**Hand-over note: four-wheel outdoor robot platform**

I visited a university field-robotics group and two start-ups that inspect orchards and solar parks. All three are tired of building chassis. They want a bare four-wheel platform, driven by radio or by their own computer, that works outdoors in rain, mud and gravel. I expect 40 a year.

What they need:

- Payload of 100 kg on top, with the load surface no higher than 520 mm. Their frames are 30 mm slot-8 aluminium profile with M6 hardware. They want to bolt on anywhere along at least 650 mm, without drilling.
- At most 1,050 mm long and 700 mm wide, for gates and the van. At most 90 kg ready to run.
- It must turn on the spot on dry paving with full payload, reach at least 1 m/s, and pass over a 100 mm high obstacle between its wheels.
- 24 V system, 1,200 W of motor power in total, and two hours of driving on firm paths.
- It must climb a 10 degree ramp fully loaded, and stay parked there with the power off.
- A person beside it and the person with the transmitter must each be able to stop it without the customer's computer. With flat batteries, one person must be able to push it.
- Protection to IP64. Inside, dry room for a computer of 120 x 160 x 110 mm, and at least three spare sealed cable entries.
- If it drives into a wall, forwards or backwards, the wheels and motors must not hit first.
- Some customers will add mudguards later, so leave fixings for them.

Cost to make should stay under 4,500 euros, with no large sum tied up before the first sale.

We are a small workshop with lathes, mills, saws, printers and a welding bench. Within reach are sheet-metal, coating, moulding, casting, forging, extrusion, rubber and circuit-board firms, and the usual component catalogues.

# The design

**What turning on the spot costs**

I allow 78 kg for the robot, so 178 kg rolls on four wheels: 437 N each. Steered front wheels cannot turn on the spot. Two castors with tyres of 154 mm radius and 40 mm of trail sweep 388 mm each, or 776 mm side by side, against a limit of 700; smaller ones would dig into mud and gravel. So all four wheels are fixed and driven, and the robot skids round.

The wheels stand 552 mm apart lengthwise and 456 mm across. In a steady turn the friction has no moment about the centre, so at each tyre it acts along the line to the centre, and the driven share is 276/358 = 0.77. At friction 0.8 that is 0.77 x 0.8 x 437 = 269 N, or about 42 N m at 154 mm radius. This sizes the drive. The ramp needs less: 303 N of slope and about 86 N of rolling resistance make 15 N m a wheel.

**Four complete wheelchair drives**

Two 600 W motors with chains would give the same power, but chains need guarding and tensioning in mud. Designing a gearbox for 160 drives a year means casting tools and gear cutting, which the cost aim rules out. I buy 24 V, 300 W wheelchair gearmotors whole, with a 32:1 worm and spur gearbox and a freewheel lever for pushing by hand.

- Rated torque: 1.19 N m x 32 x 0.7 = 26.7 N m, taken as 26. At 30 A it is near 52 N m, so a turn is a short overload.
- Speed: 2,400/32 = 75 rpm, or 1.2 m/s.
- Parking: two spring-applied brakes of 1 N m on the rear motors hold 2 x 32 = 64 N m before friction helps. The ramp asks for 47.

Motors lying across the robot do not fit: even at 700 mm overall there are 472 mm between the tyres, and two motors with brakes, 191 mm each, leave 45 mm for each gearbox. They stand upright outside the end walls. The brake caps end at 425 mm, below the load.

The wheel overhangs its bearing. In a skid turn, 437 N at 45 mm and 223 N of side force at 154 mm put 54 N m on the 17 mm shaft at the end of its keyway, about 135 MPa; rocking on two wheels doubles that.

**A cross-shaped body**

Batteries stacked under the computer would bring the load surface to about 500 mm, near the limit, and make the robot easier to tip. The space between the front and rear tyres is free, so each side gets a compartment with one battery pack. The middle box is 320 mm wide, about 11 mm from the tyres. The compartments' end walls lean 10 degrees: they pass the tyres by 17 mm, yet the compartments are 300 mm long at the top, where the load comes in.

A moulded or cast body needs tools that 40 a year cannot repay. Steel of 2 and 4 mm would add about 10 kg and use up most of the mass reserve. I choose aluminium 5052: four shells of 3 mm, laser-cut and bent, TIG-welded between a 6 mm floor and a 6 mm deck, then powder-coated.

A 6 mm plate doubles each end wall behind the drives. Each drive hangs on two 8 mm dowels and four M8 screws. With the robot rocking on two wheels, 873 N acts 104 mm outboard of them: 91 N m over dowels 43 mm apart, together with the direct load, puts 2.5 kN on the worse one, or 39 MPa on 8 x 8 mm of wall. The dowel holes are drilled after welding, so that distortion does not set the camber.

**Carrying the load**

Two 750 mm lengths of slot-8 profile in 6063 take the customers' own nuts. Each lies on three turned spacers, with M6 screws into closed nuts in the deck. Heads standing on the slot's floor would block the customers' nuts, so counterbores sink them 3.4 mm, flush with it. At 5 N m a screw pulls about 4.2 kN, or some 120 MPa on the 34 mm² of seat beside the profile's core, which yields at about 170. A nut right over a head's access hole still bears on 47 of 61 mm² of the slot's lips. With a quarter of the payload at each rail end, 245 N x 252 mm over about 1,840 mm³ at the screw gives 34 MPa.

The same profile makes the bumpers: 650 mm bars on 200 mm supports, 31 mm ahead of the tyres. With 600 mm bars the side stop buttons would stand 13 mm outside the bumpers' ends, where a gate post could tear them off. The profile needs only sawing, drilling, counterboring, tapping and anodising.

**Wheels**

Tyres of 13 x 5.00-6 on three-bolt steel rims are catalogue parts, rated at 130 kg each. The hub between rim and shaft has to suit both, so we turn it from 6061.

**Energy and electrics**

Lithium would save weight, but lead is cheaper and 90 kg allows it. Four 12 V, 22 Ah batteries make two packs, 1,056 Wh in all. Cruising takes 87 N x 1.2 m/s at about half efficiency, plus 22 W for brakes and relay: some 230 W. Half the charge lasts about 2.3 hours.

Each pack sits in a bent 2 mm tray whose lips take the sideways load. A printed PETG clamp on two stainless rods holds it down. The tray screws to sawn 6061 bearers welded to the floor.

Each pack has a 40 A fuse; both feed a 100 A main switch, a 200 A relay and a two-channel controller, 60 A a channel. Two motors turning on the spot draw about 50 A. Each motor plugs into its own terminal with a 20 A self-resetting breaker.

A small stop board reads the radio's safety channel. That channel and the stop buttons each drop the relay and apply both brakes; the buttons also take away the controller's enable. Releasing a button starts nothing. A button on a lid would stand only 10 mm above the rails, where a load on 30 mm profile hides it. So there are two in series, one high on each side wall.

**Keeping water out**

Five 3 mm lids press on closed-cell foam. The floor has pressed-in studs that fill their holes, and the walls have closed pressed-in nuts. Drives and bumper supports are bedded in flange sealant. Motor, brake and encoder leads enter through glands, and four more glands are fitted and plugged. A membrane vent high in the rear wall lets battery gas out. Twenty screws close the mudguard holes.

The brake caps are turned aluminium, because they carry the coils' 9 W away; a laser-cut EPDM gasket lies under each. The encoders have no rating of their own, so each gets a cap and gasket of the same kind. Three turned spacers stand in for the brake, so that the rim squeezes the 1 mm gasket to 0.8. The boot on the encoder's lead is cut to 3 mm, and the cap's grommet grips the lead. The aerial fork is printed in ASA.

**Room for the customer**

A bent tray on four pillars offers a well of 140 x 184 x 130 mm between the packs. A routed polycarbonate plate above it carries more equipment. The rear drives' leads run along the floor in clips, beside the pillars.

**Assembly and service**

The welded, coated body gets its glands first, then the drives and bumper supports, bolted from inside. The lower drive screws are only 30 mm above the floor, so they are tightened while the body is empty. Electrics, packs and tray go in from above, then wheels, bumpers, lids and rails. To change a battery, the tray with the computer comes out first; for an outer one, also remove the rods and the inner battery, and slide it inboard.

**Check against the brief**

- Payload 100 kg: to be tested. Rails and tyres have reserve; the output shafts' endurance is open: the maker has to name their steel, and a fatigue sum with the keyway's notch has to show whether they must be thicker.
- Load surface: met, 464 mm. Profile mounting: met in the top and side slots, 750 mm.
- Length and width: met, 922 and 650 + 2 x 4 = 658 mm over bumpers and caps, which shield the side stop buttons at 552 + 2 x 41 = 634 mm.
- Mass: met, 78 kg estimated.
- Obstacle: met, 118 mm under the gear cases, 150 under the floor.
- Turning on the spot: not shown for all dry paving. At friction 0.8, on flat ground with the load centred, it takes 42 of an estimated 52 N m; at about 1.0 the peak torque is used up. If it stalls in the test, the drives need a higher ratio. It draws about 24 A a motor, so long turning trips the 20 A breakers; the time they allow has to be worked out.
- Speed: met, 1.2 m/s. 24 V and 1,200 W: met.
- Driving: the radio is wired to the controller. A port and lead for the customers' own computer aren't in the model yet and have to be chosen.
- Ramp: climbing met. Parked, the brakes' torque is enough with both rear tyres down, but the grip of the two rear tyres is to be tested. With the levers released there is no brake, and on a slope it could then run someone over.
- Two hours: to be tested.
- Both stops: the two buttons are provided, to be tested. The radio's still lacks the stop board's program, which has to be written first. Pushing by hand: missed, because a released lever stays released. The rear levers need return springs and a hold-to-push grip, so that letting go couples the brakes. Springs that turn the cam back off its seat, and a grip that one person can hold while pushing, have to be worked out; the return, effort and jolt are to be tested on a slope.
- IP64: to be tested, encoder caps included, as the foam's squeeze depends on the screws' torque.
- Computer space: met in size, 140 x 184 x 130 mm for 120 x 160 x 110; its dryness hangs on the IP64 test. Spare entries: met, four. Mudguard fixings: met, twenty M5 nuts.
- Wall contact: met, the bumper touches first; impact to be tested.
- Cost: not costed, so neither the 4,500 euros nor the sum tied up is settled; parts, hours and minimum orders have to be added up. Bought drives, lead batteries, standard profile and a body without tools serve it.

Still to be put to the customers: there is no suspension, so a wheel can lift on rough ground. With a rear one up, one brake gives 32 N m against the ramp's 47, which calls for stronger brakes unless gear friction proves to make up the rest. Charging needs a lid open, and so a dry place. The aerial stands above the rails, so a flat load must leave the space above its lid free, or the aerial must move.

The model that follows doesn't have the levers' springs and grip yet, nor the port and lead for the customers' computer. Release waits for them and for the stop board's program.

design.py (build123d, millimetres) builds the pieces and their assembly, and ends with product, the parts list, where each made piece names the folder of its shop programs. Its other words: bodies: what moves as one, the first standing still; joins: how the copies of a body hold; joints: a tree, each at 0 in the pose drawn; stops: copies that meet at the end of a range; couples: gears, screws, belts and cables; followers: pushed along until they touch; rolls: how it runs on the floor; springs: their two ends; cables: drawn only; order: each copy with the way it comes from, and how far; show: about six seconds of the product at work; along: threaded on before the wire is fixed; carries: the load of its use; yearly: how many are made in a year; spec: the ratings, loads, sizes and flows of such a product; drives: what moves each axis; tools: tool points with their payload. Part 1 of 4:

FILE: design.py
"""Bigbot: a four-wheel, skid-steered outdoor robot base. x points to the rear, y to the robot's right."""
import copy
import functools
import math

from build123d import *


# Body: four bent shells between a floor and a deck, TIG welded
SHEET, PLATE, BEND_R = 3, 6, 4
CORNER_R = BEND_R + SHEET
FLOOR_Z, DECK_Z = 150, 428
INSIDE_Z, CEILING_Z = FLOOR_Z + PLATE, DECK_Z - PLATE
END_X, WAIST_Y, SIDE_Y = 231, 160, 276
SIDE_FOOT, SLOPE = 102, 10  # a side compartment's half length at the floor; the lean of its end walls
DECK_EDGE_R, DECK_NOOK_R = 4, 4
DRIVE_PLATE_X = END_X - SHEET - PLATE  # its inner face
DRIVE_PLATE_W, DRIVE_PLATE_TOP, TONGUE_W, TONGUE_TOP = 306, 290, 114, 400
GUARD_WAIST = [(205, 327), (157, 302)]  # x, z of the screws that close the holes for the optional mudguards
GUARD_SLOPE = [(184, 321), (252, 321)]  # y, z
GUARD_FACE = (84, 161)  # x, z
CLINCH_HOLE = {4: 5.4, 5: 6.4, 6: 8.7}
BLIND_NUTS = {5: (8, 11, 7.5), 6: (11, 14.3, 8.5)}  # closed-end clinch nuts keep the body tight: outside, length, thread
STUD_L = 18  # flush clinch studs M5 in the floor
CLEAR = {2.5: 2.9, 3: 3.4, 4: 4.5, 5: 5.5, 6: 6.6, 8: 9}
PITCH = {2.5: 0.45, 3: 0.5, 4: 0.7, 5: 0.8, 6: 1, 8: 1.25, 12: 1.75}

# Lids
SEAL_T, SEAL_GAP, SEAL_HOLE = 3, 2, 3.5  # closed-cell foam, free and squeezed; its holes grip the screws
LID_Z = DECK_Z + SEAL_GAP
LID_TOP = LID_Z + SHEET
LID_R, LID_LAP, OPENING_R = 6, 16, 5
CENTRE_LID, SMALL_LID = (282, 442), (74, 152)
SMALL_LID_X, SMALL_LID_Y = 182, 78
CENTRE_SCREWS = [(a * x, b * y) for x, y in ((133.5, 61), (133.5, 182), (61, 213)) for a in (-1, 1) for b in (-1, 1)]
SMALL_SCREWS = [(a * 29, b * 68) for a in (-1, 1) for b in (-1, 1)]
BUTTON_Z, AERIAL_Y, BUTTON_HOLE = 384, 122, 22.7  # 22 mm control hole, IEC 60947-5-1: 22.3 to 22.7 with its powder coat on
BUTTON_TRAVEL, AERIAL_TURN, AERIAL_SPREAD, FORK_Z, FORK_SCREW_Z = 5, 70, 50, 38, 44

# Profile 30 x 30, slot 8, with an M8 core
PROFILE, PROFILE_R, CORE, CORNER_VOID, VOID_AT = 30, 2, 6.8, 3.6, 11.6
SLOT_W, SLOT_LIP, SLOT_ROOM, SLOT_FLOOR = 8.2, 2.1, 16.5, 6
RAIL_L, BUMPER_L, SUPPORT_L, CAP_T = 750, 650, 200, 4
RAIL_Y, RAIL_SCREW_X, RAIL_CBORE, SPACER_D, SPACER_H = 244, (-123, 0, 123), 11, 24, 6
RAIL_SEAT = 2.6  # over the rail's middle: the screws' heads end flush with the slot's floor
RAIL_Z = DECK_Z + SPACER_H + PROFILE / 2
SUPPORT_Y, BUMPER_Z, SUPPORT_THREAD = 68, 268, 24
BUMPER_X = END_X + SUPPORT_L + PROFILE / 2
BRACKET, BRACKET_T, BRACKET_HOLE = 28, 4.5, 18

# Wheels: 13 x 5.00-6 tyres, 308 across as fitted, on rims with a 6 inch bead seat
AXLE_X, AXLE_Z, WHEEL_Y = 276, 154, 228
TREAD_PITCHES, LUG_H, BEAD_R, RIM_R, RIM_HALF, RIM_T = 14, 6, 76.2, 87, 53, 2
TYRE_BORE_R = BEAD_R - 1.6  # the beads are stretched onto their seats
WALL_RINGS, WALL_RING_R = [(116, 53.8), (119, 52.7)], 1  # the two beads moulded on each sidewall: radius, half width
BOLT_CIRCLE, PILOT_D, VALVE_AT, VALVE_TURN, VALVE_LEAN = 90, 52, (66.5, 16), 60, 55

# Gearbox of the bought wheelchair gearmotor. Its frame lies on the wheel's axis: X away from the body, Y toward the wheel, from the worm's plane
MOTOR_X, MOTOR_Y = 290, 123
WORM_X, WALL_X = MOTOR_X - AXLE_X, END_X - AXLE_X
SPUR_M, PINION_TEETH, GEAR_TEETH, BACKLASH = 1.5, 17, 34, 0.08  # second stage, 2:1
WORM_M, STARTS, WHEEL_TEETH, WORM_D, HELIX, WORM_BACKLASH = 1.25, 2, 32, 16, 9, 0.14  # first stage, 16:1
WHEEL_D = WORM_M * WHEEL_TEETH / math.cos(math.radians(HELIX))
LEAD = math.pi * WHEEL_D * STARTS / WHEEL_TEETH
WORM_TIP, WORM_ROOT, WORM_ROOT_W = WORM_D + 2 * WORM_M, WORM_D - 2.5 * WORM_M, 0.95
SPUR_CENTRES, WORM_CENTRES = SPUR_M * (PINION_TEETH + GEAR_TEETH) / 2, (WORM_D + WHEEL_D) / 2
LAY_X = WORM_X - WORM_CENTRES
LAY_Z = math.sqrt(SPUR_CENTRES**2 - LAY_X**2)
LAY_ANGLE = math.degrees(math.atan2(LAY_Z, LAY_X))
# The layshaft's thin bearing, 6802V, has a full complement of balls and no cage
BEARINGS = {"6001": (12, 28, 8, 17.1), "6003": (17, 35, 10, 22.8), "3003": (17, 35, 14, 22.8), "6004": (20, 42, 12, 27), "6802V": (15, 24, 5, 17.9)}  # bore, outside, width, inner ring
JOINT_Y, GASKET_T, COVER_Y, LEVER_FLOOR_Y, ROOM_Y, BACK_Y = -26, 0.5, -30, -10, 31, 43
COVER_JOINT_Y = JOINT_Y - GASKET_T
NECK_D, NECK_Z, NECK_TOP, CASE_TOP, CASE_X, CASE_R = 66, 48, 80, 64, 40, 10
MOUNT_FOOT_T, MOUNT_FOOT_Y, MOUNT_FOOT_Z, MOUNT_FOOT_R = 13, (-25, 30), (12, 70), 4
CASE_OUTLINE = [(WALL_X, MOUNT_FOOT_Z[0]), (-34, -14), (-14, -36), (16, -36), (CASE_X, -11), (CASE_X, NECK_Z), (12, NECK_Z), (-2, CASE_TOP), (WALL_X, CASE_TOP)]
COVER_X, COVER_TOP, COVER_R = -28, 55, 4
COVER_EDGE = [(2, NECK_Z), (-11, COVER_TOP), (COVER_X, COVER_TOP), (COVER_X, 14), (-25, 8)]  # where it leaves the case's outline
COVER_RING, COVER_BOSS_D, COVER_BOSS_H, COVER_RIBS, COVER_RIB = (1, 30, 11, 1.5, 0.8), 38, 2.5, (30, 150, 270), (27, 3)  # ring: X, Z, radius, width, height; rib: reach, width
SHOULDER_X, WAIST_X, FLANGE_Y, COVER_PLAY = 18, 35, -20, 0.5
END_RIBS, END_RIB_W, GUSSET_Y, GUSSET, SEAM_Y, BACK_EDGE = (-15, -7), 3, 6, (10, 38), 12, (33, 6)
SEAT_FIT = 0.01  # a bearing's seat on its shaft, k5, and in the case, N7
GEAR_ROOM, SHAFT_ROOM, WHEEL_ROOM, PINION_ROOM, WORM_ROOM, WORM_WAY = 28.5, 21, 23.5, 15.5, 11, 28
WHEEL_ROOM_Y, GEAR_ROOM_Y, TAIL_Y, WORM_ROOM_Z, WORM_WAY_Z, WORM_BEARING_Z = (-6.5, 9), 14, -18, 22, 56, 60
SEAL_BOSS_D, SEAL_BOSS_Y, SEAL_D, SEAL_W, SEAL_Y, SEAL_SHOULDER, SLEEVE_D = 52, 52, 35, 7, 44.5, 32, 25
COVER_SCREWS = [(-16, 47), (33, 42), (33, -8), (12, -29), (-18, -20)]
MOUNTS = [(y, z) for y in (-17, 19) for z in (32, 56)]  # four M8 at 16 kN into the foot, high enough over the floor for a torque wrench
DOWELS, DOWEL_D, DOWEL_L, DOWEL_DEEP, DOWEL_HOLE = [(-17, 44), (19, 20)], 8, 16, 8, 8.1  # the drive hangs on these while it is bolted, and they set its camber
COVER_TAP, MOUNT_TAP, TIE_TAP = 9.5, 11.5, 11.5  # threaded depths
COVER_CBORE, COVER_CBORE_DEEP, END_FLOAT = 8, 2, 0.3
FILLER_AT, FILLER_D = (-22, 30), 10
NECK_RING_R, RING_CORD, RING_GROOVE = 20, 1.5, (2, 1.2)  # the O-ring under the motor; its groove's width and depth
TIE_R, TIE_ANGLE = 26.5, 35
GEAR_Y, GEAR_W, GEAR_KEY_Y, GEAR_KEY_L = 16, 13, 23.5, 14
PINION_Y, PINION_W, WHEEL_W, WHEEL_OUTSIDE = 15.5, 14, 12, 44.6
GASH_OFF, GASH_LEAN = 6, 10  # the worm wheel's tooth gaps are arcs that follow the worm within 0.1 across the face
SHAFT_STEP_Y, SHAFT_D, SHAFT_THREAD_Y, SHAFT_END_Y, HUB_KEY_Y, HUB_KEY_L = 54, 17, 95, 116, 76, 32
SHAFT_BLEND_Y, SHAFT_BLEND_R = 49, 4  # the step from 20 to 17 is a radius, inside the sleeve
WASHERS = {3: (3.2, 7, 0.5), 5: (5.3, 10, 1), 8: (8.4, 16, 1.6), 12: (13, 24, 2.5), 16: (17, 30, 3)}  # ISO 7089
HUB_Y = SHAFT_STEP_Y + WASHERS[16][2]  # a steel washer spreads the sleeve's end over the aluminium hub
HUB_FACE_Y = WHEEL_Y - MOTOR_Y - RIM_T
HUB_NUT_Y, HUB_D, HUB_FLANGE_D, HUB_FLANGE_T, HUB_PILOT_H, HUB_CBORE, HUB_DOTS, HUB_DIMPLE = 97, 40, 110, 12, 7, 28, 42, 1.25

# Release clutch: a sprung, flat-sided steel dog in a groove of the worm wheel's steel hub, pushed out by a flatted cam
DOG_Y, DOG_HUB_D, GROOVE_Y, GROOVE_PLAY, DOG_TAPER = 8.5, 27, 6.2, 0.1, 3  # the flanks' taper lets the dog out under load
PIN_W, PIN_H, PIN_SLOT_W = 4, 5, 4.1
ROD_BORE, ROD_D, ROD_WAY, ROD_END_Y, SPRING_SEAT_Y = 8, 7.85, 9, 13, 29
SPRING_D, SPRING_WIRE = 7.2, 1  # six coils, 20 long when free: 28 N with the dog in, 48 N with it out
CAM_Y, CAM_D, CAM_END_X, CAM_FLAT, CAM_SEAT, CAM_FLAT_W, CAM_GAP, CAM_PLAY = -18.5, 12, -3, 2.2, 5.3, 10, 0.3, 0.06
ROD_TIP_Y = CAM_Y + CAM_FLAT + CAM_GAP
CLUTCH_LIFT = math.hypot(CAM_FLAT, CAM_SEAT) - CAM_FLAT - CAM_GAP  # over the corner between flat and seat
CAM_GROOVE_D, CAM_GROOVE_W, CAM_GROOVE_AT, CAM_NOSE_D, CAM_NOSE_AF = 9.6, 2, 10, 9, 7
LEVER_T, LEVER_W, LEVER_ARM, LEVER_UP, LEVER_SWING, GRIP_WALL = 3, 7, 40, 21, 90, 2
LEVER_AT = LAY_X - COVER_X + 0.5  # the lever's face, from the middle of the cam

# The gearmotor's motor, 24 V 300 W, from the face of its foot
FOOT_H, CAN_TOP, MOTOR_H, CAN_WALL, TIE_L, TIE_SEAT = 9, 146, 155, 3, 160, 150
ARMATURE_R, MAGNET_R, OUTLET_TURN = 23, 23.5, 105
STACK_SLOTS, STACK_CORE_R, STACK_TOOTH, STACK_TIP, STACK_MOUTH, STACK_LINER = 16, 12, 2, 1, 2.2, 0.25  # each slot holds 24 wires of 1 mm
MOTOR_SHAFT_D, TAIL_D, TAIL_L, DRIVE_PIN_Z, OUTLET_Z, OUTLET_R = 10, 8, 14, -3.7, 135, 42
ENCODER_W, ENCODER_NOSE, ENCODER_H, ENCODER_SCREW = 30, 26, 24, (15, 11)
ENCODER_TURNS = (-30, 90)  # left and right, from the line of the tie screws; midway between the cap's screws
BRAKE_D, BRAKE_H, BRAKE_PCD, BRAKE_FLANGE, BRAKE_DISC, BRAKE_PLATE, BRAKE_GAP, BRAKE_TURN = 56, 31, 48, 2, 5, 3, 0.15, 30
BRAKE_CAP_D, BRAKE_CAP_H, BRAKE_CAP_SEAT, BRAKE_CAP_WALL, BRAKE_CAP_RING = 66, 36, 33.5, 1.5, (17.25, 1.5, 0.6)  # ring: radius, width, depth
CAP_GASKET_T, CAP_GASKET_GAP, CAP_GASKET_BORE, GROMMET_SLOT, GROMMET_LIP = 1, 0.8, 59.2, 6, 1.5

# Glands: spanner size, height, locknut's spanner size and thickness, cable bore
GLANDS = {12: (15, 21, 18, 5, 6.5), 16: (19, 23, 22, 5, 9), 25: (30, 30, 32, 6, 17)}
GLAND_CABLE, GLAND_PLAY = {12: 3.5, 16: 7}, 0.4
RING_T, RING_GAP = 1.2, 1  # the rubber ring that a gland or switch comes with, free and squeezed
MOTOR_GLAND, BRAKE_GLAND = (72, 331), (72, 385)  # y, z on the end walls
ENCODER_GLANDS, SPARE_M12 = [(190, 383), (215, 383)], (240, 383)  # y, z on the front left slope
SPARE_M16, SPARE_M25 = [(200, 401), (236, 388)], (205, 362)  # on the front right slope
SWITCH_AT, SWITCH_D = (200, 366), 22  # on the rear right slope
BREATHER_AT = (-115, 405)  # high on the rear wall, where the batteries' gas collects

# Inside
BATTERY, BATTERY_CASE_H, BATTERY_GAP, PACK_Y, POST_AT = (181, 77, 167), 160, 8, 185, (-78, 22)  # the plus post; minus lies at the other end
BEARER, PACK_LIP, PACK_R, PACK_SCREW = (25, 160, 10), 18, 2, 8
PACK = (BATTERY[0], 2 * BATTERY[1] + BATTERY_GAP)
TRAY_T, TRAY_R, TRAY_WELL, TRAY_HALF, TRAY_HEADROOM = 2, 3, (140, 184, 130), 130, 60
PACK_TRAY_Z = INSIDE_Z + BEARER[2]
BATTERY_Z = PACK_TRAY_Z + TRAY_T
BATTERY_TOP = BATTERY_Z + BATTERY_CASE_H
CLAMP_T, CLAMP_HOOK, CLAMP_ROD_X, CLAMP_ROD_L, CLAMP_WASHER = 10, (4, 10), 45, 200, (6.4, 18, 1.6)
CLAMP_PLAY = 2  # between its hooks: a battery's case may be 1 over its size
CLAMP_ROD_D, CLAMP_ROD_THREADS, CLAMP_ROD_HEX = 6, (12, 16), (4, 5)  # M6 below and above; the hexagon's flats and height
TRAY_PLATE, TRAY_PLATE_Z = (220, 280), LID_Z - TRAY_HEADROOM - SHEET
TRAY_Z = TRAY_PLATE_Z - TRAY_WELL[2] - TRAY_T
TRAY_SCREWS = [(a * 55, b * 117) for a in (-1, 1) for b in (-1, 1)]
PILLARS, PILLAR_AF, PILLAR_TAP = [(a * 55, b * 70) for a in (-1, 1) for b in (-1, 1)], 10, 14
CONTROLLER, CONTROLLER_HOLES, CONTROLLER_Z = (100, 86), (92, 78), 212
BOARD, BOARD_HOLES, BOARD_T, BOARD_Z, STANDOFF_H = (84, 64), (76, 56), 1.6, 335, 8
DIN_L, DIN_Z, DIN_SCREW_Y = 300, 240, 141  # top-hat rail 35 x 7.5, IEC 60715
SHORT_DIN_L, SHORT_DIN_Y, SHORT_DIN_SCREW = 50, 80, 17
CHARGE_AT, CHARGE_HOLES, CHARGE_SPACER = (-43, 390), 19, (30, 20, 24)  # the spacer brings the plug under the rear left lid's opening
PLUS_Y, MINUS_Y, CONVERTER_Y, BOARD_FUSE_Y, CHARGE_FUSE_Y, PRECHARGE_Y = 109, -109, 0, 25, -25, 46
RELAY_AT, DIODE_AT, FUSE_AT, FOOT_HOLES = (134, 45), (134, -35), (135, 123), 60
LANE_Y, CLIP_X, CLIP_D, CLIP_W, CLIP_T, CLIP_HOLE_AT = 86, 88, 13, 12, 1.4, 14.5  # the rear drives' leads run along the floor in P-clips
RECEIVER_AT = (112, 375)

CORNERS = {"front left": (-1, -1), "front right": (-1, 1), "rear left": (1, -1), "rear right": (1, 1)}
QUADRANTS = list(CORNERS.values())
SIDES = (-1, 1)
UP = (Align.CENTER, Align.CENTER, Align.MIN)
DOWN = (Align.CENTER, Align.CENTER, Align.MAX)


def polar(r, degrees):
    return r * math.cos(math.radians(degrees)), r * math.sin(math.radians(degrees))


def side_half(z, inside=False):
    """Half the length of a side compartment at that height."""
    return SIDE_FOOT + (z - FLOOR_Z) * math.tan(math.radians(SLOPE)) - inside * SHEET / math.cos(math.radians(SLOPE))


def section(points):
    """The half section of a round piece, from its (radius, height) corners."""
    with BuildSketch(Plane.XZ) as half:
        Polygon(*points, align=None)
    return half.sketch


def stepped(start, *lands, lead=0.3):
    """(radius, height) corners along a shaft of lands (diameter, end), with a lead-in on each outer edge."""
    points, sizes = [], [0, *(d for d, _ in lands), 0]
    for k, (d, end) in enumerate(lands):
        points += [(d / 2 - lead, start), (d / 2, start + lead)] if sizes[k] < d - 2 * lead else [(d / 2, start)]
        points += [(d / 2, end - lead), (d / 2 - lead, end)] if sizes[k + 2] < d - 2 * lead else [(d / 2, end)]
        start = end
    return points


def solid(outline):
    """Closes a shaft's outline along its axis."""
    return section([(0, outline[0][1]), *outline, (0, outline[-1][1])])


def blind(d, depth, drill=None, extra=2, lead=0):
    """A blind hole down from z = 0: its thread or fit, then the drilled rest with a 140 degree point."""
    r = (drill or d - PITCH[d]) / 2
    mouth = [(d / 2 + lead, 0), (d / 2, -lead)] if lead else [(d / 2, 0)]
    with BuildPart() as hole:
        revolve(section([(0, 0), *mouth, (d / 2, -depth), (r, -depth), (r, -depth - extra), (0, -depth - extra - r * math.tan(math.radians(20)))]), Axis.Z)
    return hole.part


def seat(d, depth, lead=0.5):
    """A bearing's or seal's bore down from z = 0, with its lead-in."""
    with BuildPart() as bore:
        revolve(section([(0, 0), (d / 2 + lead, 0), (d / 2, -lead), (d / 2, -depth), (0, -depth)]), Axis.Z)
    return bore.part


def facing(origin, way, x_dir=None):
    """A place whose z points that way; on a wall its y points up."""
    way = Vector(way)
    return Location(Plane(origin, x_dir=x_dir or ((1, 0, 0) if abs(way.Z) > 0.99 else Vector(0, 0, 1).cross(way)), z_dir=way))


def on_end(sx, y, z, depth=0):
    """On an end wall, looking out."""
    return facing((sx * (END_X - depth), y, z), (sx, 0, 0))


def on_slope(sx, sy, y, z):
    """On the leaning wall of a side compartment, looking out."""
    out, down = polar(1, -SLOPE)
    return facing((sx * side_half(z), sy * y, z), (sx * out, 0, down))


def on_plate(sx, y, z):
    """On a drive plate, looking in."""
    return facing((sx * DRIVE_PLATE_X, y, z), (-sx, 0, 0))


def behind(place, depth=SHEET):
    """The other face of the wall, looking the other way."""
    return place * Pos(0, 0, -depth) * Rot(180, 0, 0)


GUARD_SCREWS = [place for sx, sy in QUADRANTS for place in (
    *(facing((sx * x, sy * WAIST_Y, z), (0, sy, 0)) for x, z in GUARD_WAIST),
    *(on_slope(sx, sy, y, z) for y, z in GUARD_SLOPE),
    facing((sx * GUARD_FACE[0], sy * SIDE_Y, GUARD_FACE[1]), (0, sy, 0)))]
DRIVE_SCREWS, DRIVE_DOWELS = ([(sy * (MOTOR_Y + y), AXLE_Z + z) for sy in SIDES for y, z in spots] for spots in (MOUNTS, DOWELS))
SUPPORT_SCREWS = [(sy * SUPPORT_Y, BUMPER_Z) for sy in SIDES]
LID_SCREWS = CENTRE_SCREWS + [(sx * SMALL_LID_X + x, sy * SMALL_LID_Y + y) for sx, sy in QUADRANTS for x, y in SMALL_SCREWS]
RAIL_SCREWS = [(x, sy * RAIL_Y) for sy in SIDES for x in RAIL_SCREW_X]
CLAMP_RODS = [(sx * CLAMP_ROD_X, sy * PACK_Y) for sy in SIDES for sx in SIDES]
FLOOR_UNITS = [Pos(*RELAY_AT, INSIDE_Z), Pos(*DIODE_AT, INSIDE_Z), *(Pos(FUSE_AT[0], sy * FUSE_AT[1], INSIDE_Z) for sy in SIDES)]
FOOT_STUDS = [(unit.position.X + s * FOOT_HOLES / 2, unit.position.Y) for unit in FLOOR_UNITS for s in SIDES]
CLIP_STUDS = [(sx * CLIP_X, sy * (LANE_Y - CLIP_HOLE_AT)) for sx, sy in QUADRANTS]
FLOOR_STUDS = FOOT_STUDS + PILLARS + CLIP_STUDS
CONTROLLER_SCREWS = [(a * CONTROLLER_HOLES[0] / 2, CONTROLLER_Z + b * CONTROLLER_HOLES[1] / 2) for a, b in QUADRANTS]
BOARD_SCREWS = [(a * BOARD_HOLES[0] / 2, BOARD_Z + b * BOARD_HOLES[1] / 2) for a, b in QUADRANTS]
DIN_SCREWS = [(s * DIN_SCREW_Y, DIN_Z) for s in SIDES]
SHORT_DIN_SCREWS = [(sy * SHORT_DIN_Y + s * SHORT_DIN_SCREW, DIN_Z) for sy in SIDES for s in SIDES]
CHARGE_SCREWS = [(CHARGE_AT[0] + s * CHARGE_HOLES / 2, CHARGE_AT[1]) for s in SIDES]
M12_GLANDS = [*(on_slope(-1, -1, *at) for at in ENCODER_GLANDS), *(on_end(1, s * BRAKE_GLAND[0], BRAKE_GLAND[1]) for s in SIDES)]
M16_GLANDS = [on_end(sx, sy * MOTOR_GLAND[0], MOTOR_GLAND[1]) for sx, sy in QUADRANTS]
M12_SPARES, M16_SPARES, M25_SPARES = [on_slope(-1, -1, *SPARE_M12)], [on_slope(-1, 1, *at) for at in SPARE_M16], [on_slope(-1, 1, *SPARE_M25)]
MAIN_SWITCH, BREATHER = on_slope(1, 1, *SWITCH_AT), on_end(1, *BREATHER_AT)
STOP_BUTTONS = [facing((0, sy * SIDE_Y, BUTTON_Z), (0, sy, 0)) for sy in SIDES]
WALL_HOLES = [
    *((place, CLINCH_HOLE[5]) for place in GUARD_SCREWS),
    *((place, BUTTON_HOLE) for place in STOP_BUTTONS),
    *((place, size + GLAND_PLAY) for size, places in ((12, M12_GLANDS + M12_SPARES + [BREATHER]), (16, M16_GLANDS + M16_SPARES), (25, M25_SPARES), (SWITCH_D, [MAIN_SWITCH])) for place in places),
    *((on_end(sx, y, z), d) for sx in SIDES for d, spots in ((CLEAR[8], DRIVE_SCREWS + SUPPORT_SCREWS), (DOWEL_HOLE, DRIVE_DOWELS)) for y, z in spots)]
SHELLS = {"front": facing((-END_X, 0, 0), (1, 0, 0)), "rear": facing((END_X, 0, 0), (-1, 0, 0)),
          "left": facing((0, -SIDE_Y, 0), (0, 1, 0)), "right": facing((0, SIDE_Y, 0), (0, -1, 0))}


# ---------------------------------------------------------------- body

def fold(a, b, outline, t=SHEET, r=BEND_R):
    """A square bend along the edge a to b of a sheet on z = 0, and its flange: corners as (along the edge, height)."""
    a, b = Vector(a), Vector(b)
    way = (b - a).normalized()
    out = Vector(way.Y, -way.X)
    with BuildPart() as flange:
        with BuildSketch(Plane(a, x_dir=out, z_dir=-way)):
            with Locations((0, r + t)):
                Circle(r + t)
                Circle(r, mode=Mode.SUBTRACT)
            Rectangle(r + t, r + t, align=Align.MIN, mode=Mode.INTERSECT)
        extrude(amount=(b - a).length, dir=way)
        with BuildSketch(Plane(a + out * (r + t), x_dir=way, z_dir=out)):
            Polygon(*outline, align=None)
        extrude(amount=t, dir=-out)
    return flange.part


def shell_bend(name):
    """A shell's right-hand bend: the foot and top of its edge, and its flange."""
    height = CEILING_Z - FLOOR_Z
    if name in ("front", "rear"):
        x = WAIST_Y - CORNER_R
        low, high = (END_X - side_half(z, inside=True) for z in (FLOOR_Z, CEILING_Z))
        return (x, FLOOR_Z), (x, CEILING_Z), [(0, CORNER_R), (height, CORNER_R), (height, high), (0, low)]
    cos, tan = math.cos(math.radians(SLOPE)), math.tan(math.radians(SLOPE))
    a, b = ((side_half(z) - CORNER_R / cos, z) for z in (FLOOR_Z, CEILING_Z))
    top, deep = height / cos + BEND_R * tan, SIDE_Y - WAIST_Y
    return a, b, [(0, CORNER_R), (top, CORNER_R), (top, deep), (0, deep)]


def shell(name):
    """A wall on z = 0 with two flanges bent in; y is the height over the ground."""
    a, b, outline = shell_bend(name)
    flange = fold(a, b, outline)
    with BuildPart() as wall:
        with BuildSketch():
            Polygon(a, b, (-b[0], b[1]), (-a[0], a[1]), align=None)
        extrude(amount=SHEET)
        add([flange, flange.mirror(Plane.YZ)])
        for place, d in WALL_HOLES:
            spot = SHELLS[name].inverse() * place
            if wall.part.is_inside((spot * Pos(0, 0, -SHEET / 2)).position):
                with Locations(spot):
                    Cylinder(d / 2, 3 * SHEET, mode=Mode.SUBTRACT)
    return wall.part


def make_front_shell():
    return shell("front")


def make_rear_shell():
    return shell("rear")


def make_left_shell():
    return shell("left")


def make_right_shell():
    return shell("right")


def cross(inset, half, corner, nook):
    """The body's plan."""
    with BuildSketch() as plan:
        Rectangle(2 * (END_X - inset), 2 * (WAIST_Y - inset))
        Rectangle(2 * half, 2 * (SIDE_Y - inset))
        fillet([v for v in plan.vertices() if abs(v.X) < half + 1 and abs(v.Y) < WAIST_Y + 1], nook)
        fillet([v for v in plan.vertices() if abs(v.X) > END_X - inset - 1 or abs(v.Y) > SIDE_Y - inset - 1], corner)
    return plan.sketch


def make_floor():
    with BuildPart() as floor:
        extrude(cross(SHEET, side_half(FLOOR_Z, inside=True), BEND_R + 1, 0.5), PLATE)
        with Locations(*FLOOR_STUDS):
            Hole(5 / 2)
    return floor.part


def make_battery_bearer():
    """Welded to the floor, which closes the M6 hole that the clamp's rod is screwed home in."""
    with BuildPart() as bearer:
        Box(*BEARER, align=UP)
        Hole(CLAMP_ROD_D / 2)
        with Locations((PACK_SCREW, 0)):  # M4, for the battery tray
            Hole(4 / 2)
    return bearer.part


def make_deck():
    with BuildPart() as deck:
        extrude(cross(0, side_half(CEILING_Z), CORNER_R, DECK_NOOK_R), PLATE)
        fillet(deck.edges().group_by(Axis.Z)[-1], DECK_EDGE_R)
        with BuildSketch():  # the openings under the lids
            RectangleRounded(*(size - 2 * LID_LAP for size in CENTRE_LID), OPENING_R)
            with GridLocations(2 * SMALL_LID_X, 2 * SMALL_LID_Y, 2, 2):
                RectangleRounded(*(size - 2 * LID_LAP for size in SMALL_LID), OPENING_R)
        extrude(amount=PLATE, mode=Mode.SUBTRACT)
        for spots, d in ((LID_SCREWS, 4), (RAIL_SCREWS, CLINCH_HOLE[6])):
            with Locations(*spots):
                Hole(d / 2)
    return deck.part


FRONT_PLATE_TAPS = [(5, SHORT_DIN_SCREWS), (3, CONTROLLER_SCREWS + BOARD_SCREWS)]
REAR_PLATE_TAPS = [(5, DIN_SCREWS), (3, CHARGE_SCREWS)]


def drive_plate(taps):
    """Doubles an end wall behind the gearboxes and bumper supports, and carries the electrics."""
    with BuildPart() as plate:
        with BuildSketch() as face:
            with Locations((0, INSIDE_Z)):
                Rectangle(DRIVE_PLATE_W, DRIVE_PLATE_TOP - INSIDE_Z, align=(Align.CENTER, Align.MIN))
                Rectangle(TONGUE_W, TONGUE_TOP - INSIDE_Z, align=(Align.CENTER, Align.MIN))
            fillet([v for v in face.vertices() if v.Y > INSIDE_Z + 1], 8)
        extrude(amount=PLATE)
        for d, spots in ((CLEAR[8], DRIVE_SCREWS + SUPPORT_SCREWS), (DOWEL_HOLE, DRIVE_DOWELS), *taps):
            with Locations(*spots):
                Hole(d / 2)
    return plate.part


def make_front_drive_plate():
    return drive_plate(FRONT_PLATE_TAPS)


def make_rear_drive_plate():
    return drive_plate(REAR_PLATE_TAPS)


def lid(size, screws, holes=()):
    with BuildPart() as sheet:
        with BuildSketch():
            RectangleRounded(*size, LID_R)
            with Locations(*screws):
                Circle(CLEAR[4] / 2, mode=Mode.SUBTRACT)
            for y, d in holes:
                with Locations((0, y - SMALL_LID_Y)):
                    Circle(d / 2, mode=Mode.SUBTRACT)
        extrude(amount=SHEET)
    return sheet.part


def make_centre_lid():
    return lid(CENTRE_LID, CENTRE_SCREWS)


def make_small_lid():
    return lid(SMALL_LID, SMALL_SCREWS)


def make_aerial_lid():
    return lid(SMALL_LID, SMALL_SCREWS, [(AERIAL_Y, 16 + GLAND_PLAY)])


def lid_seal(size, screws):
    """Drawn at its free thickness: the lid squeezes it by a third."""
    with BuildPart() as seal:
        with BuildSketch():
            RectangleRounded(size[0] - 2, size[1] - 2, LID_R - 1)
            RectangleRounded(size[0] - 2 * LID_LAP, size[1] - 2 * LID_LAP, OPENING_R, mode=Mode.SUBTRACT)
            with Locations(*screws):
                Circle(SEAL_HOLE / 2, mode=Mode.SUBTRACT)
        extrude(amount=SEAL_T)
    return seal.part


def make_centre_seal():
    return lid_seal(CENTRE_LID, CENTRE_SCREWS)


def make_small_seal():
    return lid_seal(SMALL_LID, SMALL_SCREWS)


# ---------------------------------------------------------------- rails and bumpers

@functools.cache
def profile_section():
    lip = PROFILE / 2 - SLOT_LIP
    half = [(SLOT_FLOOR, 4.3), (lip - 3, SLOT_ROOM / 2), (lip, SLOT_ROOM / 2), (lip, SLOT_W / 2), (PROFILE, SLOT_W / 2)]
    with BuildSketch() as cut:
        RectangleRounded(PROFILE, PROFILE, PROFILE_R)
        with PolarLocations(0, 4):
            Polygon(*[(x, -y) for x, y in half], *half[::-1], align=None, mode=Mode.SUBTRACT)
        Circle(CORE / 2, mode=Mode.SUBTRACT)
        with GridLocations(2 * VOID_AT, 2 * VOID_AT, 2, 2):
            Circle(CORNER_VOID / 2, mode=Mode.SUBTRACT)
    return cut.sketch


def make_top_rail():
    with BuildPart() as rail:
        extrude(Plane.YZ * profile_section(), RAIL_L / 2, both=True)
        with Locations(*[(x, 0, PROFILE / 2) for x in RAIL_SCREW_X]):
            CounterBoreHole(CLEAR[6] / 2, RAIL_CBORE / 2, PROFILE / 2 - RAIL_SEAT)
    return rail.part


def make_bumper():
    with BuildPart() as bumper:
        extrude(Plane.YZ * profile_section(), BUMPER_L / 2, both=True)
    return bumper.part


def make_bumper_support():
    with BuildPart() as support:
        extrude(Plane.YZ * profile_section(), SUPPORT_L)
        with BuildSketch(Plane.YZ):  # the core is tapped M8 at the body's end
            Circle(4)
        extrude(amount=SUPPORT_THREAD, mode=Mode.SUBTRACT)
    return support.part


def make_rail_spacer():
    with BuildPart() as spacer:
        revolve(solid(stepped(0, (SPACER_D, SPACER_H))), Axis.Z)
        Hole(CLEAR[6] / 2)
    return spacer.part


def make_end_cap():
    with BuildPart() as cap:
        with BuildSketch():
            RectangleRounded(PROFILE, PROFILE, PROFILE_R)
        extrude(amount=CAP_T)
        fillet(cap.edges().group_by(Axis.Z)[-1], 1.5)
        Cylinder(CORE / 2 - 0.3, 9, align=DOWN)
        for z in (-1, -4, -7):  # barbs, as they sit in the core
            revolve(solid([(CORE / 2 - 0.3, z - 2), (CORE / 2 + 0.04, z - 1), (CORE / 2 + 0.04, z)]), Axis.Z)
        with Locations((VOID_AT, VOID_AT), (-VOID_AT, -VOID_AT)):
            Cylinder(CORNER_VOID / 2 - 0.1, 4, align=DOWN)
    return cap.part


def make_corner_bracket():
    with BuildPart() as bracket:
        with BuildSketch():
            Polygon((0, 0), (BRACKET, 0), (BRACKET, BRACKET_T), (BRACKET_T, BRACKET), (0, BRACKET), align=None)
        extrude(amount=BRACKET / 2, both=True)
        with Locations((BRACKET_T, BRACKET_T)):
            Box(BRACKET, BRACKET, BRACKET - 6, align=(Align.MIN, Align.MIN, Align.CENTER), mode=Mode.SUBTRACT)
        with Locations(*BRACKET_SCREWS):
            Hole(CLEAR[6] / 2, BRACKET_T)
    return bracket.part


BRACKET_SCREWS = [facing((BRACKET_HOLE, BRACKET_T, 0), (0, 1, 0)), facing((BRACKET_T, BRACKET_HOLE, 0), (1, 0, 0))]


def make_hammer_nut():
    with BuildPart() as nut:
        with BuildSketch(Plane.YZ):
            Polygon((-8, 0), (-8, -2.4), (-6.2, -4.2), (6.2, -4.2), (8, -2.4), (8, 0), align=None)
        extrude(amount=3.9, both=True)
        Box(7.8, 7.8, 1.6, align=UP)
        Hole(3)
    return nut.part


# ---------------------------------------------------------------- wheels

def tyre_section(grow):
    """The carcass across the tread; with grow, the surface that the lugs' tops lie in."""
    crown, shoulder, flank = AXLE_Z - LUG_H + grow, (136 + grow, 39 + grow / 2), (108, 56 + grow / 4)
    with BuildSketch(Plane.XZ) as half:
        with BuildLine():
            ThreePointArc((shoulder[0], -shoulder[1]), (crown, 0), shoulder)
            for s in SIDES:
                ThreePointArc((shoulder[0], s * shoulder[1]), (124 + grow / 2, s * (50.5 + grow / 3)), (flank[0], s * flank[1]))
                ThreePointArc((flank[0], s * flank[1]), (97, s * 55.5), (RIM_R + 0.5, s * 52))
                Polyline((RIM_R + 0.5, s * 52), (RIM_R + 0.5, s * 48), (82, s * 45), (TYRE_BORE_R, s * 45), (TYRE_BORE_R, s * 36), (86, s * 38), (102, s * 49), (116, s * 47), (131, s * 34), (140, s * 12))
            Line((140, -12), (140, 12))
        make_face()
        if not grow:
            with Locations(*[(r, s * half_width) for r, half_width in WALL_RINGS for s in SIDES]):
                Circle(WALL_RING_R)
    return half.sketch


def lug_pair(outline, turn, at, lean, side):
    """A tread block and its mirror image, on a plane that leans over the shoulder."""
    out, up = polar(1, side * lean)
    with BuildSketch(Plane((*polar(at[0], turn), side * at[1]), x_dir=polar(side, turn + 90), z_dir=(*polar(out, turn), up))) as pair:
        Polygon(*outline, align=None)
        Polygon(*[(-x, y) for x, y in outline[::-1]], align=None)
    return pair.sketch


def make_tyre():
    """Snow-blower tread: a row of crosses, with split crosses, blocks and ribs down the shoulders."""
    step = 360 / TREAD_PITCHES
    centre = [(19, -14), (21, -4), (9, 0), (21, 4), (19, 14), (11, 16), (0, 8), (-11, 16), (-19, 14), (-21, 4), (-9, 0), (-21, -4), (-19, -14), (-11, -16), (0, -8), (11, -16)]
    bar = [(1.5, -8), (9, -17), (18, -13), (11, 0), (17, 10), (9, 16), (1.5, 8)]
    block = [(1.5, -6), (12, -10), (15, -2), (9, 3), (8, 9), (1.5, 8)]
    rib = [(1, -6), (6, -6), (3, 7), (1, 7)]
    with BuildPart() as envelope:
        revolve(tyre_section(LUG_H), Axis.Z)
    with BuildPart() as lugs:
        with BuildSketch(Plane.YZ.offset(AXLE_Z + 1)):
            Polygon(*centre, align=None)
        extrude(amount=-LUG_H - 6)
        for s in SIDES:
            for outline, turn, at, lean in ((bar, step / 2, (161, 26), 17), (block, 0, (156.5, 37.5), 27)):
                extrude(lug_pair(outline, turn, at, lean, s), -19)
        add(envelope.part, mode=Mode.INTERSECT)
        for s in SIDES:
            for turn in (0, step / 2):
                extrude(lug_pair(rib, turn, (128.5, 52), 56, s), -6.5)
    with BuildPart() as tyre:
        revolve(tyre_section(0), Axis.Z)
        add([copy.deepcopy(lugs.part).rotate(Axis.Z, k * step) for k in range(TREAD_PITCHES)])
    return tyre.part


RIM_VALVE = facing((*polar(VALVE_AT[0], VALVE_TURN), VALVE_AT[1]), (*polar(-math.cos(math.radians(VALVE_LEAN)), VALVE_TURN), math.sin(math.radians(VALVE_LEAN))))


def make_rim():
    """Two pressed steel halves, welded back to back."""
    air_side = [(PILOT_D / 2, 0), (59, 0), (62.5, 3), (63.5, 12), (70, 18.5), (71, 29), (BEAD_R, 33), (BEAD_R, 45), (82, 45), (RIM_R, 48), (RIM_R, RIM_HALF)]
    open_side = [(RIM_R - RIM_T, RIM_HALF), (RIM_R - RIM_T, 48.5), (73, 47), (73, 34), (69, 30), (68, 19.4), (61.5, 13), (60.5, 4), (58, RIM_T), (PILOT_D / 2, RIM_T)]
    with BuildPart() as rim:
        with BuildSketch(Plane.XZ) as half:
            Polygon(*air_side, *open_side, align=None)
            fillet([v for v in half.vertices() if any(math.dist((v.X, v.Y), p) < 0.01 for p in open_side[1:-1])], 3)
        revolve(axis=Axis.Z)
        mirror(about=Plane.XY)
        with PolarLocations(BOLT_CIRCLE / 2, 3):
            Hole(CLEAR[8] / 2)
        with Locations(RIM_VALVE):
            Cylinder(3.5, 10, mode=Mode.SUBTRACT)
    return rim.part


def make_valve():
    with BuildPart() as valve:
        revolve(solid([(3.5, -3), (3.5, 1.5), (4.2, 2), (3.5, 12), (4.2, 12), (4.2, 22), (3, 23)]), Axis.Z)
    return valve.part


HUB_END_Y = HUB_FACE_Y + HUB_PILOT_H
HUB_OUTLINE = stepped(HUB_Y, (HUB_D, HUB_FACE_Y - HUB_FLANGE_T), (HUB_FLANGE_D, HUB_FACE_Y), (PILOT_D - 0.2, HUB_END_Y), lead=0.5)
HUB_BORE = [(HUB_CBORE / 2 + 0.5, HUB_END_Y), (HUB_CBORE / 2, HUB_END_Y - 0.5), (HUB_CBORE / 2, HUB_NUT_Y), (SHAFT_D / 2, HUB_NUT_Y), (SHAFT_D / 2, HUB_Y + 0.5), (SHAFT_D / 2 + 0.5, HUB_Y)]
HUB_KEY, GEAR_KEY = (5, 3, 2.3), (6, 3.5, 2.8)  # DIN 6885: width, depth in the shaft, depth in the hub


def make_hub():
    with BuildPart() as hub:
        revolve(section(HUB_OUTLINE + HUB_BORE), Axis.Z)
        Box(SHAFT_D / 2 + HUB_KEY[2], HUB_KEY[0], 2 * HUB_END_Y, align=(Align.MIN, Align.CENTER, Align.MIN), mode=Mode.SUBTRACT)
        with PolarLocations(BOLT_CIRCLE / 2, 3):
            Cylinder(8 / 2, HUB_END_Y, align=UP, mode=Mode.SUBTRACT)  # tapped M8
        with Locations((0, 0, HUB_END_Y)), PolarLocations(HUB_DOTS / 2, 12):  # the ring of dimples round the nut
            Cone(0, HUB_DIMPLE, HUB_DIMPLE, align=DOWN, mode=Mode.SUBTRACT)
    return hub.part


# ---------------------------------------------------------------- gearbox of the bought gearmotor

def side_plane(y, hand):
    """The gearbox seen from the side, at Y: sketches on it take (X, Z)."""
    return Plane.XZ.offset(-hand * y)


def on_side(x, y, z, hand, way):
    """A place on the gearbox that looks toward the wheel (1) or away from it (-1)."""
    return facing((x, hand * y, z), (0, hand * way, 0))


@functools.cache
def case_outline():
    with BuildSketch() as outline:
        Polygon(*CASE_OUTLINE, align=None)
        fillet([v for v in outline.vertices() if v.Y < -10], 2 * CASE_R)
        fillet([v for v in outline.vertices() if v.Y > NECK_Z - 1 and WALL_X + 1 < v.X < CASE_X - 1], CASE_R)
    return outline.sketch


@functools.cache
def cover_outline():
    with BuildSketch() as outline:
        Polygon(*COVER_EDGE, (COVER_EDGE[-1][0], -NECK_D), (NECK_D, -NECK_D), (NECK_D, NECK_Z), align=None)
        fillet([v for v in outline.vertices() if v.X < WORM_X and v.Y > 0], COVER_R)
        add(case_outline(), mode=Mode.INTERSECT)
    return outline.sketch


@functools.cache
def cover_recess():
    """The neck is cut back where the cover slides under it."""
    with BuildSketch() as recess:
        Polygon(*COVER_EDGE[:3], (COVER_X, 0), (NECK_D, 0), (NECK_D, NECK_Z), align=None)
        offset(amount=COVER_PLAY)
    return recess.sketch


def shoulder_plan(hand):
    """The case seen from above where its back runs into the neck."""
    reach, back = math.hypot(SHOULDER_X - WORM_X, BACK_Y), math.degrees(math.atan2(BACK_Y, SHOULDER_X - WORM_X))
    x, y = polar(NECK_D / 2, back - math.degrees(math.acos(NECK_D / 2 / reach)))
    with BuildSketch(Plane.XY.offset(NECK_Z)) as plan:
        Polygon(*[(a, hand * b) for a, b in ((LAY_X, 0), (WORM_X, 0), (WORM_X + x, y), (SHOULDER_X, BACK_Y), (LAY_X, BACK_Y))][::hand], align=None)
    return plan.sketch


def tie_screws(hand):
    return [(WORM_X + x, y) for x, y in (polar(s * TIE_R, hand * TIE_ANGLE) for s in SIDES)]


def housing_of(bearing):
    return BEARINGS[bearing][1] - SEAT_FIT


def gear_room(hand):
    """The closed room round the gears, filled with grease."""
    wheel_from, wheel_to = WHEEL_ROOM_Y
    about_output = [(SHAFT_ROOM, JOINT_Y), (SHAFT_ROOM, GEAR_ROOM_Y), (GEAR_ROOM, GEAR_ROOM_Y), (GEAR_ROOM, ROOM_Y), *pocket_for("6004", ROOM_Y, 1), (SEAL_SHOULDER / 2, ROOM_Y + BEARINGS["6004"][2]),
                    (SEAL_SHOULDER / 2, SEAL_Y), (SEAL_D / 2, SEAL_Y), (SEAL_D / 2, SEAL_BOSS_Y)]
    about_lay = [(ROD_WAY / 2, CAM_Y), (ROD_WAY / 2, wheel_from - BEARINGS["6802V"][2] - RELIEF_DEEP), *pocket_for("6802V", wheel_from, -1)[::-1], (WHEEL_ROOM, wheel_from), (WHEEL_ROOM, wheel_to),
                 (PINION_ROOM, wheel_to), (PINION_ROOM, ROOM_Y), *pocket_for("6001", ROOM_Y, 1)]
    about_worm = [(WORM_ROOM, WORM_ROOM_Z), (WORM_ROOM, WORM_WAY_Z), (WORM_WAY / 2, WORM_WAY_Z), (WORM_WAY / 2, WORM_BEARING_Z), (BEARINGS["3003"][1] / 2, WORM_BEARING_Z), (BEARINGS["3003"][1] / 2, NECK_TOP)]
    with BuildPart() as room:
        for place, outline in ((on_side(0, 0, 0, hand, 1), about_output), (on_side(LAY_X, 0, LAY_Z, hand, 1), about_lay), (Pos(WORM_X, 0, 0), about_worm)):
            revolve(place * solid(outline), Axis(place))
        with Locations(facing((COVER_X, hand * CAM_Y, LAY_Z), (1, 0, 0))):
            Cylinder(CAM_D / 2, CAM_END_X - COVER_X, align=UP)
        with Locations((FILLER_AT[0], hand * FILLER_AT[1], CASE_TOP)):
            Cylinder(FILLER_D / 2, CASE_TOP - LAY_Z - PINION_ROOM / 2, align=DOWN)
    return room.part


BEARING_RELIEF, RELIEF_DEEP = {"6001": 22, "6003": 28, "6802V": 20.5}, 0.6  # clears the turning ring


def pocket_for(bearing, mouth, way):
    """(radius, Y) corners of a bearing's seat in the case, and of the relief behind it."""
    r, floor = housing_of(bearing) / 2, mouth + way * BEARINGS[bearing][2]
    relief = [(BEARING_RELIEF[bearing] / 2, floor), (BEARING_RELIEF[bearing] / 2, floor + way * RELIEF_DEEP)] if bearing in BEARING_RELIEF else []
    return [(r, mouth), (r, floor), *relief]

def gear_case(hand):
    """Die-cast in two halves, which are drawn as one"""
    (foot_from, foot_to), (foot_low, foot_high) = MOUNT_FOOT_Y, MOUNT_FOOT_Z
    with BuildPart() as case:
        extrude(side_plane(JOINT_Y, hand) * cover_outline(), LEVER_FLOOR_Y - JOINT_Y, dir=(0, hand, 0))
        extrude(side_plane(LEVER_FLOOR_Y, hand) * case_outline(), BACK_Y - LEVER_FLOOR_Y, dir=(0, hand, 0))
        with BuildSketch(Plane.YZ.offset(WAIST_X)):  # behind the cover's flange the end wall steps in, between ribs
            with Locations((hand * (FLANGE_Y + NECK_D), NECK_Z - NECK_D)):
                Rectangle(2 * NECK_D, 2 * NECK_D)
            with Locations(*[(hand * y, 0) for y in END_RIBS]):
                Rectangle(END_RIB_W, 2 * NECK_D, mode=Mode.SUBTRACT)
        extrude(amount=NECK_D, mode=Mode.SUBTRACT)
        with BuildSketch(side_plane(GUSSET_Y, hand)):
            Polygon((WAIST_X, NECK_Z), (WAIST_X, NECK_Z - GUSSET[1]), (WAIST_X + GUSSET[0], NECK_Z), align=None)
        extrude(amount=END_RIB_W / 2, both=True)
        with BuildSketch(side_plane(SEAM_Y, hand)):  # the back half follows the output gear
            Polygon((SHOULDER_X, NECK_Z), BACK_EDGE, (BACK_EDGE[0], -NECK_D), (NECK_D, -NECK_D), (NECK_D, NECK_Z), align=None)
        extrude(amount=BACK_Y, dir=(0, hand, 0), mode=Mode.SUBTRACT)
        with BuildSketch(Plane.YZ.offset(WALL_X)), Locations((hand * (foot_from + foot_to) / 2, (foot_low + foot_high) / 2)):
            RectangleRounded(foot_to - foot_from, foot_high - foot_low, MOUNT_FOOT_R)
        extrude(amount=MOUNT_FOOT_T)
        with Locations(on_side(0, BACK_Y, 0, hand, 1)):
            Cylinder(SEAL_BOSS_D / 2, SEAL_BOSS_Y - BACK_Y, align=UP)
        with Locations((WORM_X, 0, NECK_Z)):
            Cylinder(NECK_D / 2, NECK_TOP - NECK_Z, align=UP)
        extrude(shoulder_plan(hand), CASE_TOP - NECK_Z, dir=(0, 0, 1))
        extrude(side_plane(JOINT_Y, hand) * cover_recess(), NECK_D, dir=(0, -hand, 0), mode=Mode.SUBTRACT)
        add(gear_room(hand), mode=Mode.SUBTRACT)
        with BuildSketch(Plane.XY.offset(NECK_TOP)), Locations((WORM_X, 0)):
            Circle(NECK_RING_R + RING_GROOVE[0] / 2)
            Circle(NECK_RING_R - RING_GROOVE[0] / 2, mode=Mode.SUBTRACT)
        extrude(amount=-RING_GROOVE[1], mode=Mode.SUBTRACT)
        with Locations(*[on_side(x, JOINT_Y, z, hand, -1) for x, z in COVER_SCREWS]):
            Hole(4 / 2, COVER_TAP)
        with Locations(*on_foot(MOUNTS, hand)):
            Hole(8 / 2, MOUNT_TAP)
        with Locations(*on_foot(DOWELS, hand)):
            add(seat(DOWEL_D - 0.02, DOWEL_DEEP), mode=Mode.SUBTRACT)
        with Locations(*[(x, y, NECK_TOP) for x, y in tie_screws(hand)]):
            add(blind(5, TIE_TAP), mode=Mode.SUBTRACT)
    return case.part


def on_foot(spots, hand):
    return [facing((WALL_X, hand * y, z), (-1, 0, 0)) for y, z in spots]


def make_left_hand_gear_case():
    return gear_case(-1)


def make_right_hand_gear_case():
    return gear_case(1)


def gear_cover(hand):
    ring_x, ring_z, ring_r, ring_w, ring_h = COVER_RING
    _, seat_d, width, _ = BEARINGS["6003"]
    with BuildPart() as cover:
        extrude(side_plane(COVER_Y, hand) * cover_outline(), COVER_JOINT_Y - COVER_Y, dir=(0, hand, 0))
        with BuildSketch(side_plane(COVER_Y, hand)), Locations((ring_x, ring_z)):
            Circle(ring_r)
            Circle(ring_r - ring_w, mode=Mode.SUBTRACT)
        extrude(amount=ring_h, dir=(0, -hand, 0))
        with BuildSketch(side_plane(COVER_Y, hand)):  # the ribbed boss over the tail bearing
            Circle(COVER_BOSS_D / 2)
            for turn in COVER_RIBS:
                SlotCenterPoint(polar(COVER_RIB[0] / 2, turn), (0, 0), COVER_RIB[1])
        extrude(amount=COVER_BOSS_H, dir=(0, -hand, 0))
        with Locations(on_side(0, TAIL_Y, 0, hand, 1)):  # the spigot that centres it and holds that bearing
            Cylinder(SHAFT_ROOM - 0.02, TAIL_Y - COVER_JOINT_Y, align=DOWN)
            add(seat(seat_d, width + END_FLOAT), mode=Mode.SUBTRACT)
            Cylinder(BEARING_RELIEF["6003"] / 2, width + END_FLOAT + RELIEF_DEEP, align=DOWN, mode=Mode.SUBTRACT)
        with Locations(*[on_side(x, COVER_Y, z, hand, -1) for x, z in COVER_SCREWS]):
            CounterBoreHole(CLEAR[4] / 2, COVER_CBORE / 2, COVER_CBORE_DEEP, COVER_JOINT_Y - COVER_Y)
    return cover.part


def make_left_hand_gear_cover():
    return gear_cover(-1)


def make_right_hand_gear_cover():
    return gear_cover(1)


def make_cover_gasket():
    """A closed ring of gasket paper round the cover's spigot."""
    with BuildPart() as gasket:
        with BuildSketch():
            add(cover_outline())
            Circle(SHAFT_ROOM, mode=Mode.SUBTRACT)
            with Locations(*COVER_SCREWS):
                Circle(CLEAR[4] / 2, mode=Mode.SUBTRACT)
        extrude(amount=GASKET_T / 2, both=True)
    return gasket.part


def make_filler_plug():
    """With a sintered breather in its head."""
    with BuildPart() as plug:
        add(hexagon(14, 5))
        Cylinder(FILLER_D / 2, 8, align=DOWN)
        with Locations((0, 0, 5)):
            Cylinder(5, 2, align=UP)
        Cylinder(2, 8, align=DOWN, mode=Mode.SUBTRACT)
    return plug.part


def involute(module, count, helix, backlash):
    """A 20 degree involute wheel's base, root and tip radii, and half a tooth's angle at any radius."""
    across = math.cos(math.radians(helix))
    r, angle = module * count / across / 2, math.atan(math.tan(math.radians(20)) / across)
    base = r * math.cos(angle)

    def half(radius):
        a = math.acos(base / max(radius, base))
        return math.degrees(math.pi / 2 / count - backlash / 2 / r + math.tan(angle) - angle - math.tan(a) + a)

    return base, r - 1.25 * module, r + module, half


def teeth(module, count):
    """The outline of a spur wheel, with a tooth on +x."""
    base, root, tip, half = involute(module, count, 0, BACKLASH)
    low = max(base, root)
    flank = [low + (tip - low) * f for f in (0, 0.15, 0.4, 0.7, 1)]
    with BuildLine() as tooth:
        for s in SIDES:
            Spline(*[polar(radius, s * half(radius)) for radius in flank])
            if low > root:
                Line(polar(root, s * half(low)), polar(low, s * half(low)))
        CenterArc((0, 0), tip, -half(tip), 2 * half(tip))
        CenterArc((0, 0), root, half(low), 360 / count - 2 * half(low))
    return Face(Wire([edge.rotate(Axis.Z, 360 * k / count) for k in range(count) for edge in tooth.edges()]))


def keyseat(d, key, y, length):
    """The closed keyway of a shaft, on its +x side."""
    with BuildPart() as slot:
        with BuildSketch(Plane.YZ.offset(d / 2 - key[1])), Locations((0, y)):
            SlotOverall(length, key[0], rotation=90)
        extrude(amount=key[0])
    return slot.part


def seat_of(bearing):
    return BEARINGS[bearing][0] + SEAT_FIT


GEAR_SEAT_D, GEAR_TIP = BEARINGS["6004"][0], SPUR_M * (GEAR_TEETH + 2)
OUTPUT_INNER = stepped(TAIL_Y - BEARINGS["6003"][2], (seat_of("6003"), TAIL_Y), (21, GEAR_Y - 5), (24.5, GEAR_Y), (seat_of("6004"), SHAFT_BLEND_Y))[:-2]
OUTPUT_OUTER = stepped(SHAFT_BLEND_Y, (SHAFT_D - 0.03, SHAFT_THREAD_Y), (12, SHAFT_END_Y))[2:]


def make_output_shaft():
    big, small = seat_of("6004") / 2, OUTPUT_OUTER[0][0]
    run = math.sqrt(SHAFT_BLEND_R**2 - (SHAFT_BLEND_R - big + small)**2)
    with BuildPart() as shaft:
        with BuildSketch(Plane.XZ):
            with BuildLine():
                Polyline((small, SHAFT_BLEND_Y + run), *OUTPUT_OUTER, (2, SHAFT_END_Y), (0, SHAFT_END_Y - 3.5), (0, OUTPUT_INNER[0][1]), *OUTPUT_INNER, (big, SHAFT_BLEND_Y))  # with the centre hole in its end
                RadiusArc((big, SHAFT_BLEND_Y), (small, SHAFT_BLEND_Y + run), SHAFT_BLEND_R)
            make_face()
        revolve(axis=Axis.Z)
        add(keyseat(GEAR_SEAT_D, GEAR_KEY, GEAR_KEY_Y, GEAR_KEY_L), mode=Mode.SUBTRACT)
        add(keyseat(SHAFT_D, HUB_KEY, HUB_KEY_Y, HUB_KEY_L), mode=Mode.SUBTRACT)
    return shaft.part


def make_seal_sleeve():
    """Hardened and ground: the seal runs on it, and the hub is drawn against it."""
    with BuildPart() as sleeve:
        revolve(solid(stepped(ROOM_Y + BEARINGS["6004"][2], (SLEEVE_D, SHAFT_STEP_Y))), Axis.Z)
        Cylinder(seat_of("6004") / 2, SHAFT_STEP_Y, align=UP, mode=Mode.SUBTRACT)
    return sleeve.part


GEAR_OUTLINE = [(GEAR_TIP / 2, GEAR_Y), (GEAR_TIP / 2, GEAR_Y + GEAR_W), (13.4, GEAR_Y + GEAR_W), (13.4, ROOM_Y)]
GEAR_BORE_D = GEAR_SEAT_D + 0.03
GEAR_BORE = [(GEAR_BORE_D / 2, ROOM_Y), (GEAR_BORE_D / 2, GEAR_Y + 0.5), (GEAR_BORE_D / 2 + 0.5, GEAR_Y)]


def make_output_gear():
    with BuildPart() as gear:
        extrude(Plane.XY.offset(GEAR_Y) * teeth(SPUR_M, GEAR_TEETH), GEAR_W, dir=(0, 0, 1))
        with Locations((0, 0, GEAR_Y)):
            Cylinder(GEAR_OUTLINE[-1][0], ROOM_Y - GEAR_Y, align=UP)
        revolve(solid(GEAR_BORE), Axis.Z, mode=Mode.SUBTRACT)
        Box(GEAR_SEAT_D / 2 + GEAR_KEY[2], GEAR_KEY[0], ROOM_Y, align=(Align.MIN, Align.CENTER, Align.MIN), mode=Mode.SUBTRACT)
    return gear.part


WHEEL_BORE, COLLAR_D = 17, 20
WHEEL_SEAT_D = WHEEL_BORE - 0.05  # the worm wheel runs free here while the clutch is out
LAY_INNER = stepped(WHEEL_ROOM_Y[0] - BEARINGS["6802V"][2], (seat_of("6802V"), WHEEL_ROOM_Y[0]), (WHEEL_SEAT_D, DOG_Y + 0.1), (COLLAR_D, PINION_Y), lead=0.2)[:-2] + [(COLLAR_D / 2, PINION_Y)]
LAY_OUTER = [(8, PINION_Y + PINION_W)] + stepped(PINION_Y + PINION_W, (16, ROOM_Y), (seat_of("6001"), ROOM_Y + BEARINGS["6001"][2]))[2:]


def make_layshaft():
    with BuildPart() as shaft:
        revolve(solid(LAY_INNER + LAY_OUTER), Axis.Z)
        extrude(Plane.XY.offset(PINION_Y) * teeth(SPUR_M, PINION_TEETH), PINION_W, dir=(0, 0, 1))
        with Locations((0, 0, SPRING_SEAT_Y)):
            Cylinder(ROD_BORE / 2, 100, align=DOWN, mode=Mode.SUBTRACT)
        with Locations((0, 0, GROOVE_Y - 0.2)):  # the dog's slot
            Box(DOG_HUB_D, PIN_SLOT_W, PIN_H + CLUTCH_LIFT + 0.5, align=UP, mode=Mode.SUBTRACT)
    return shaft.part
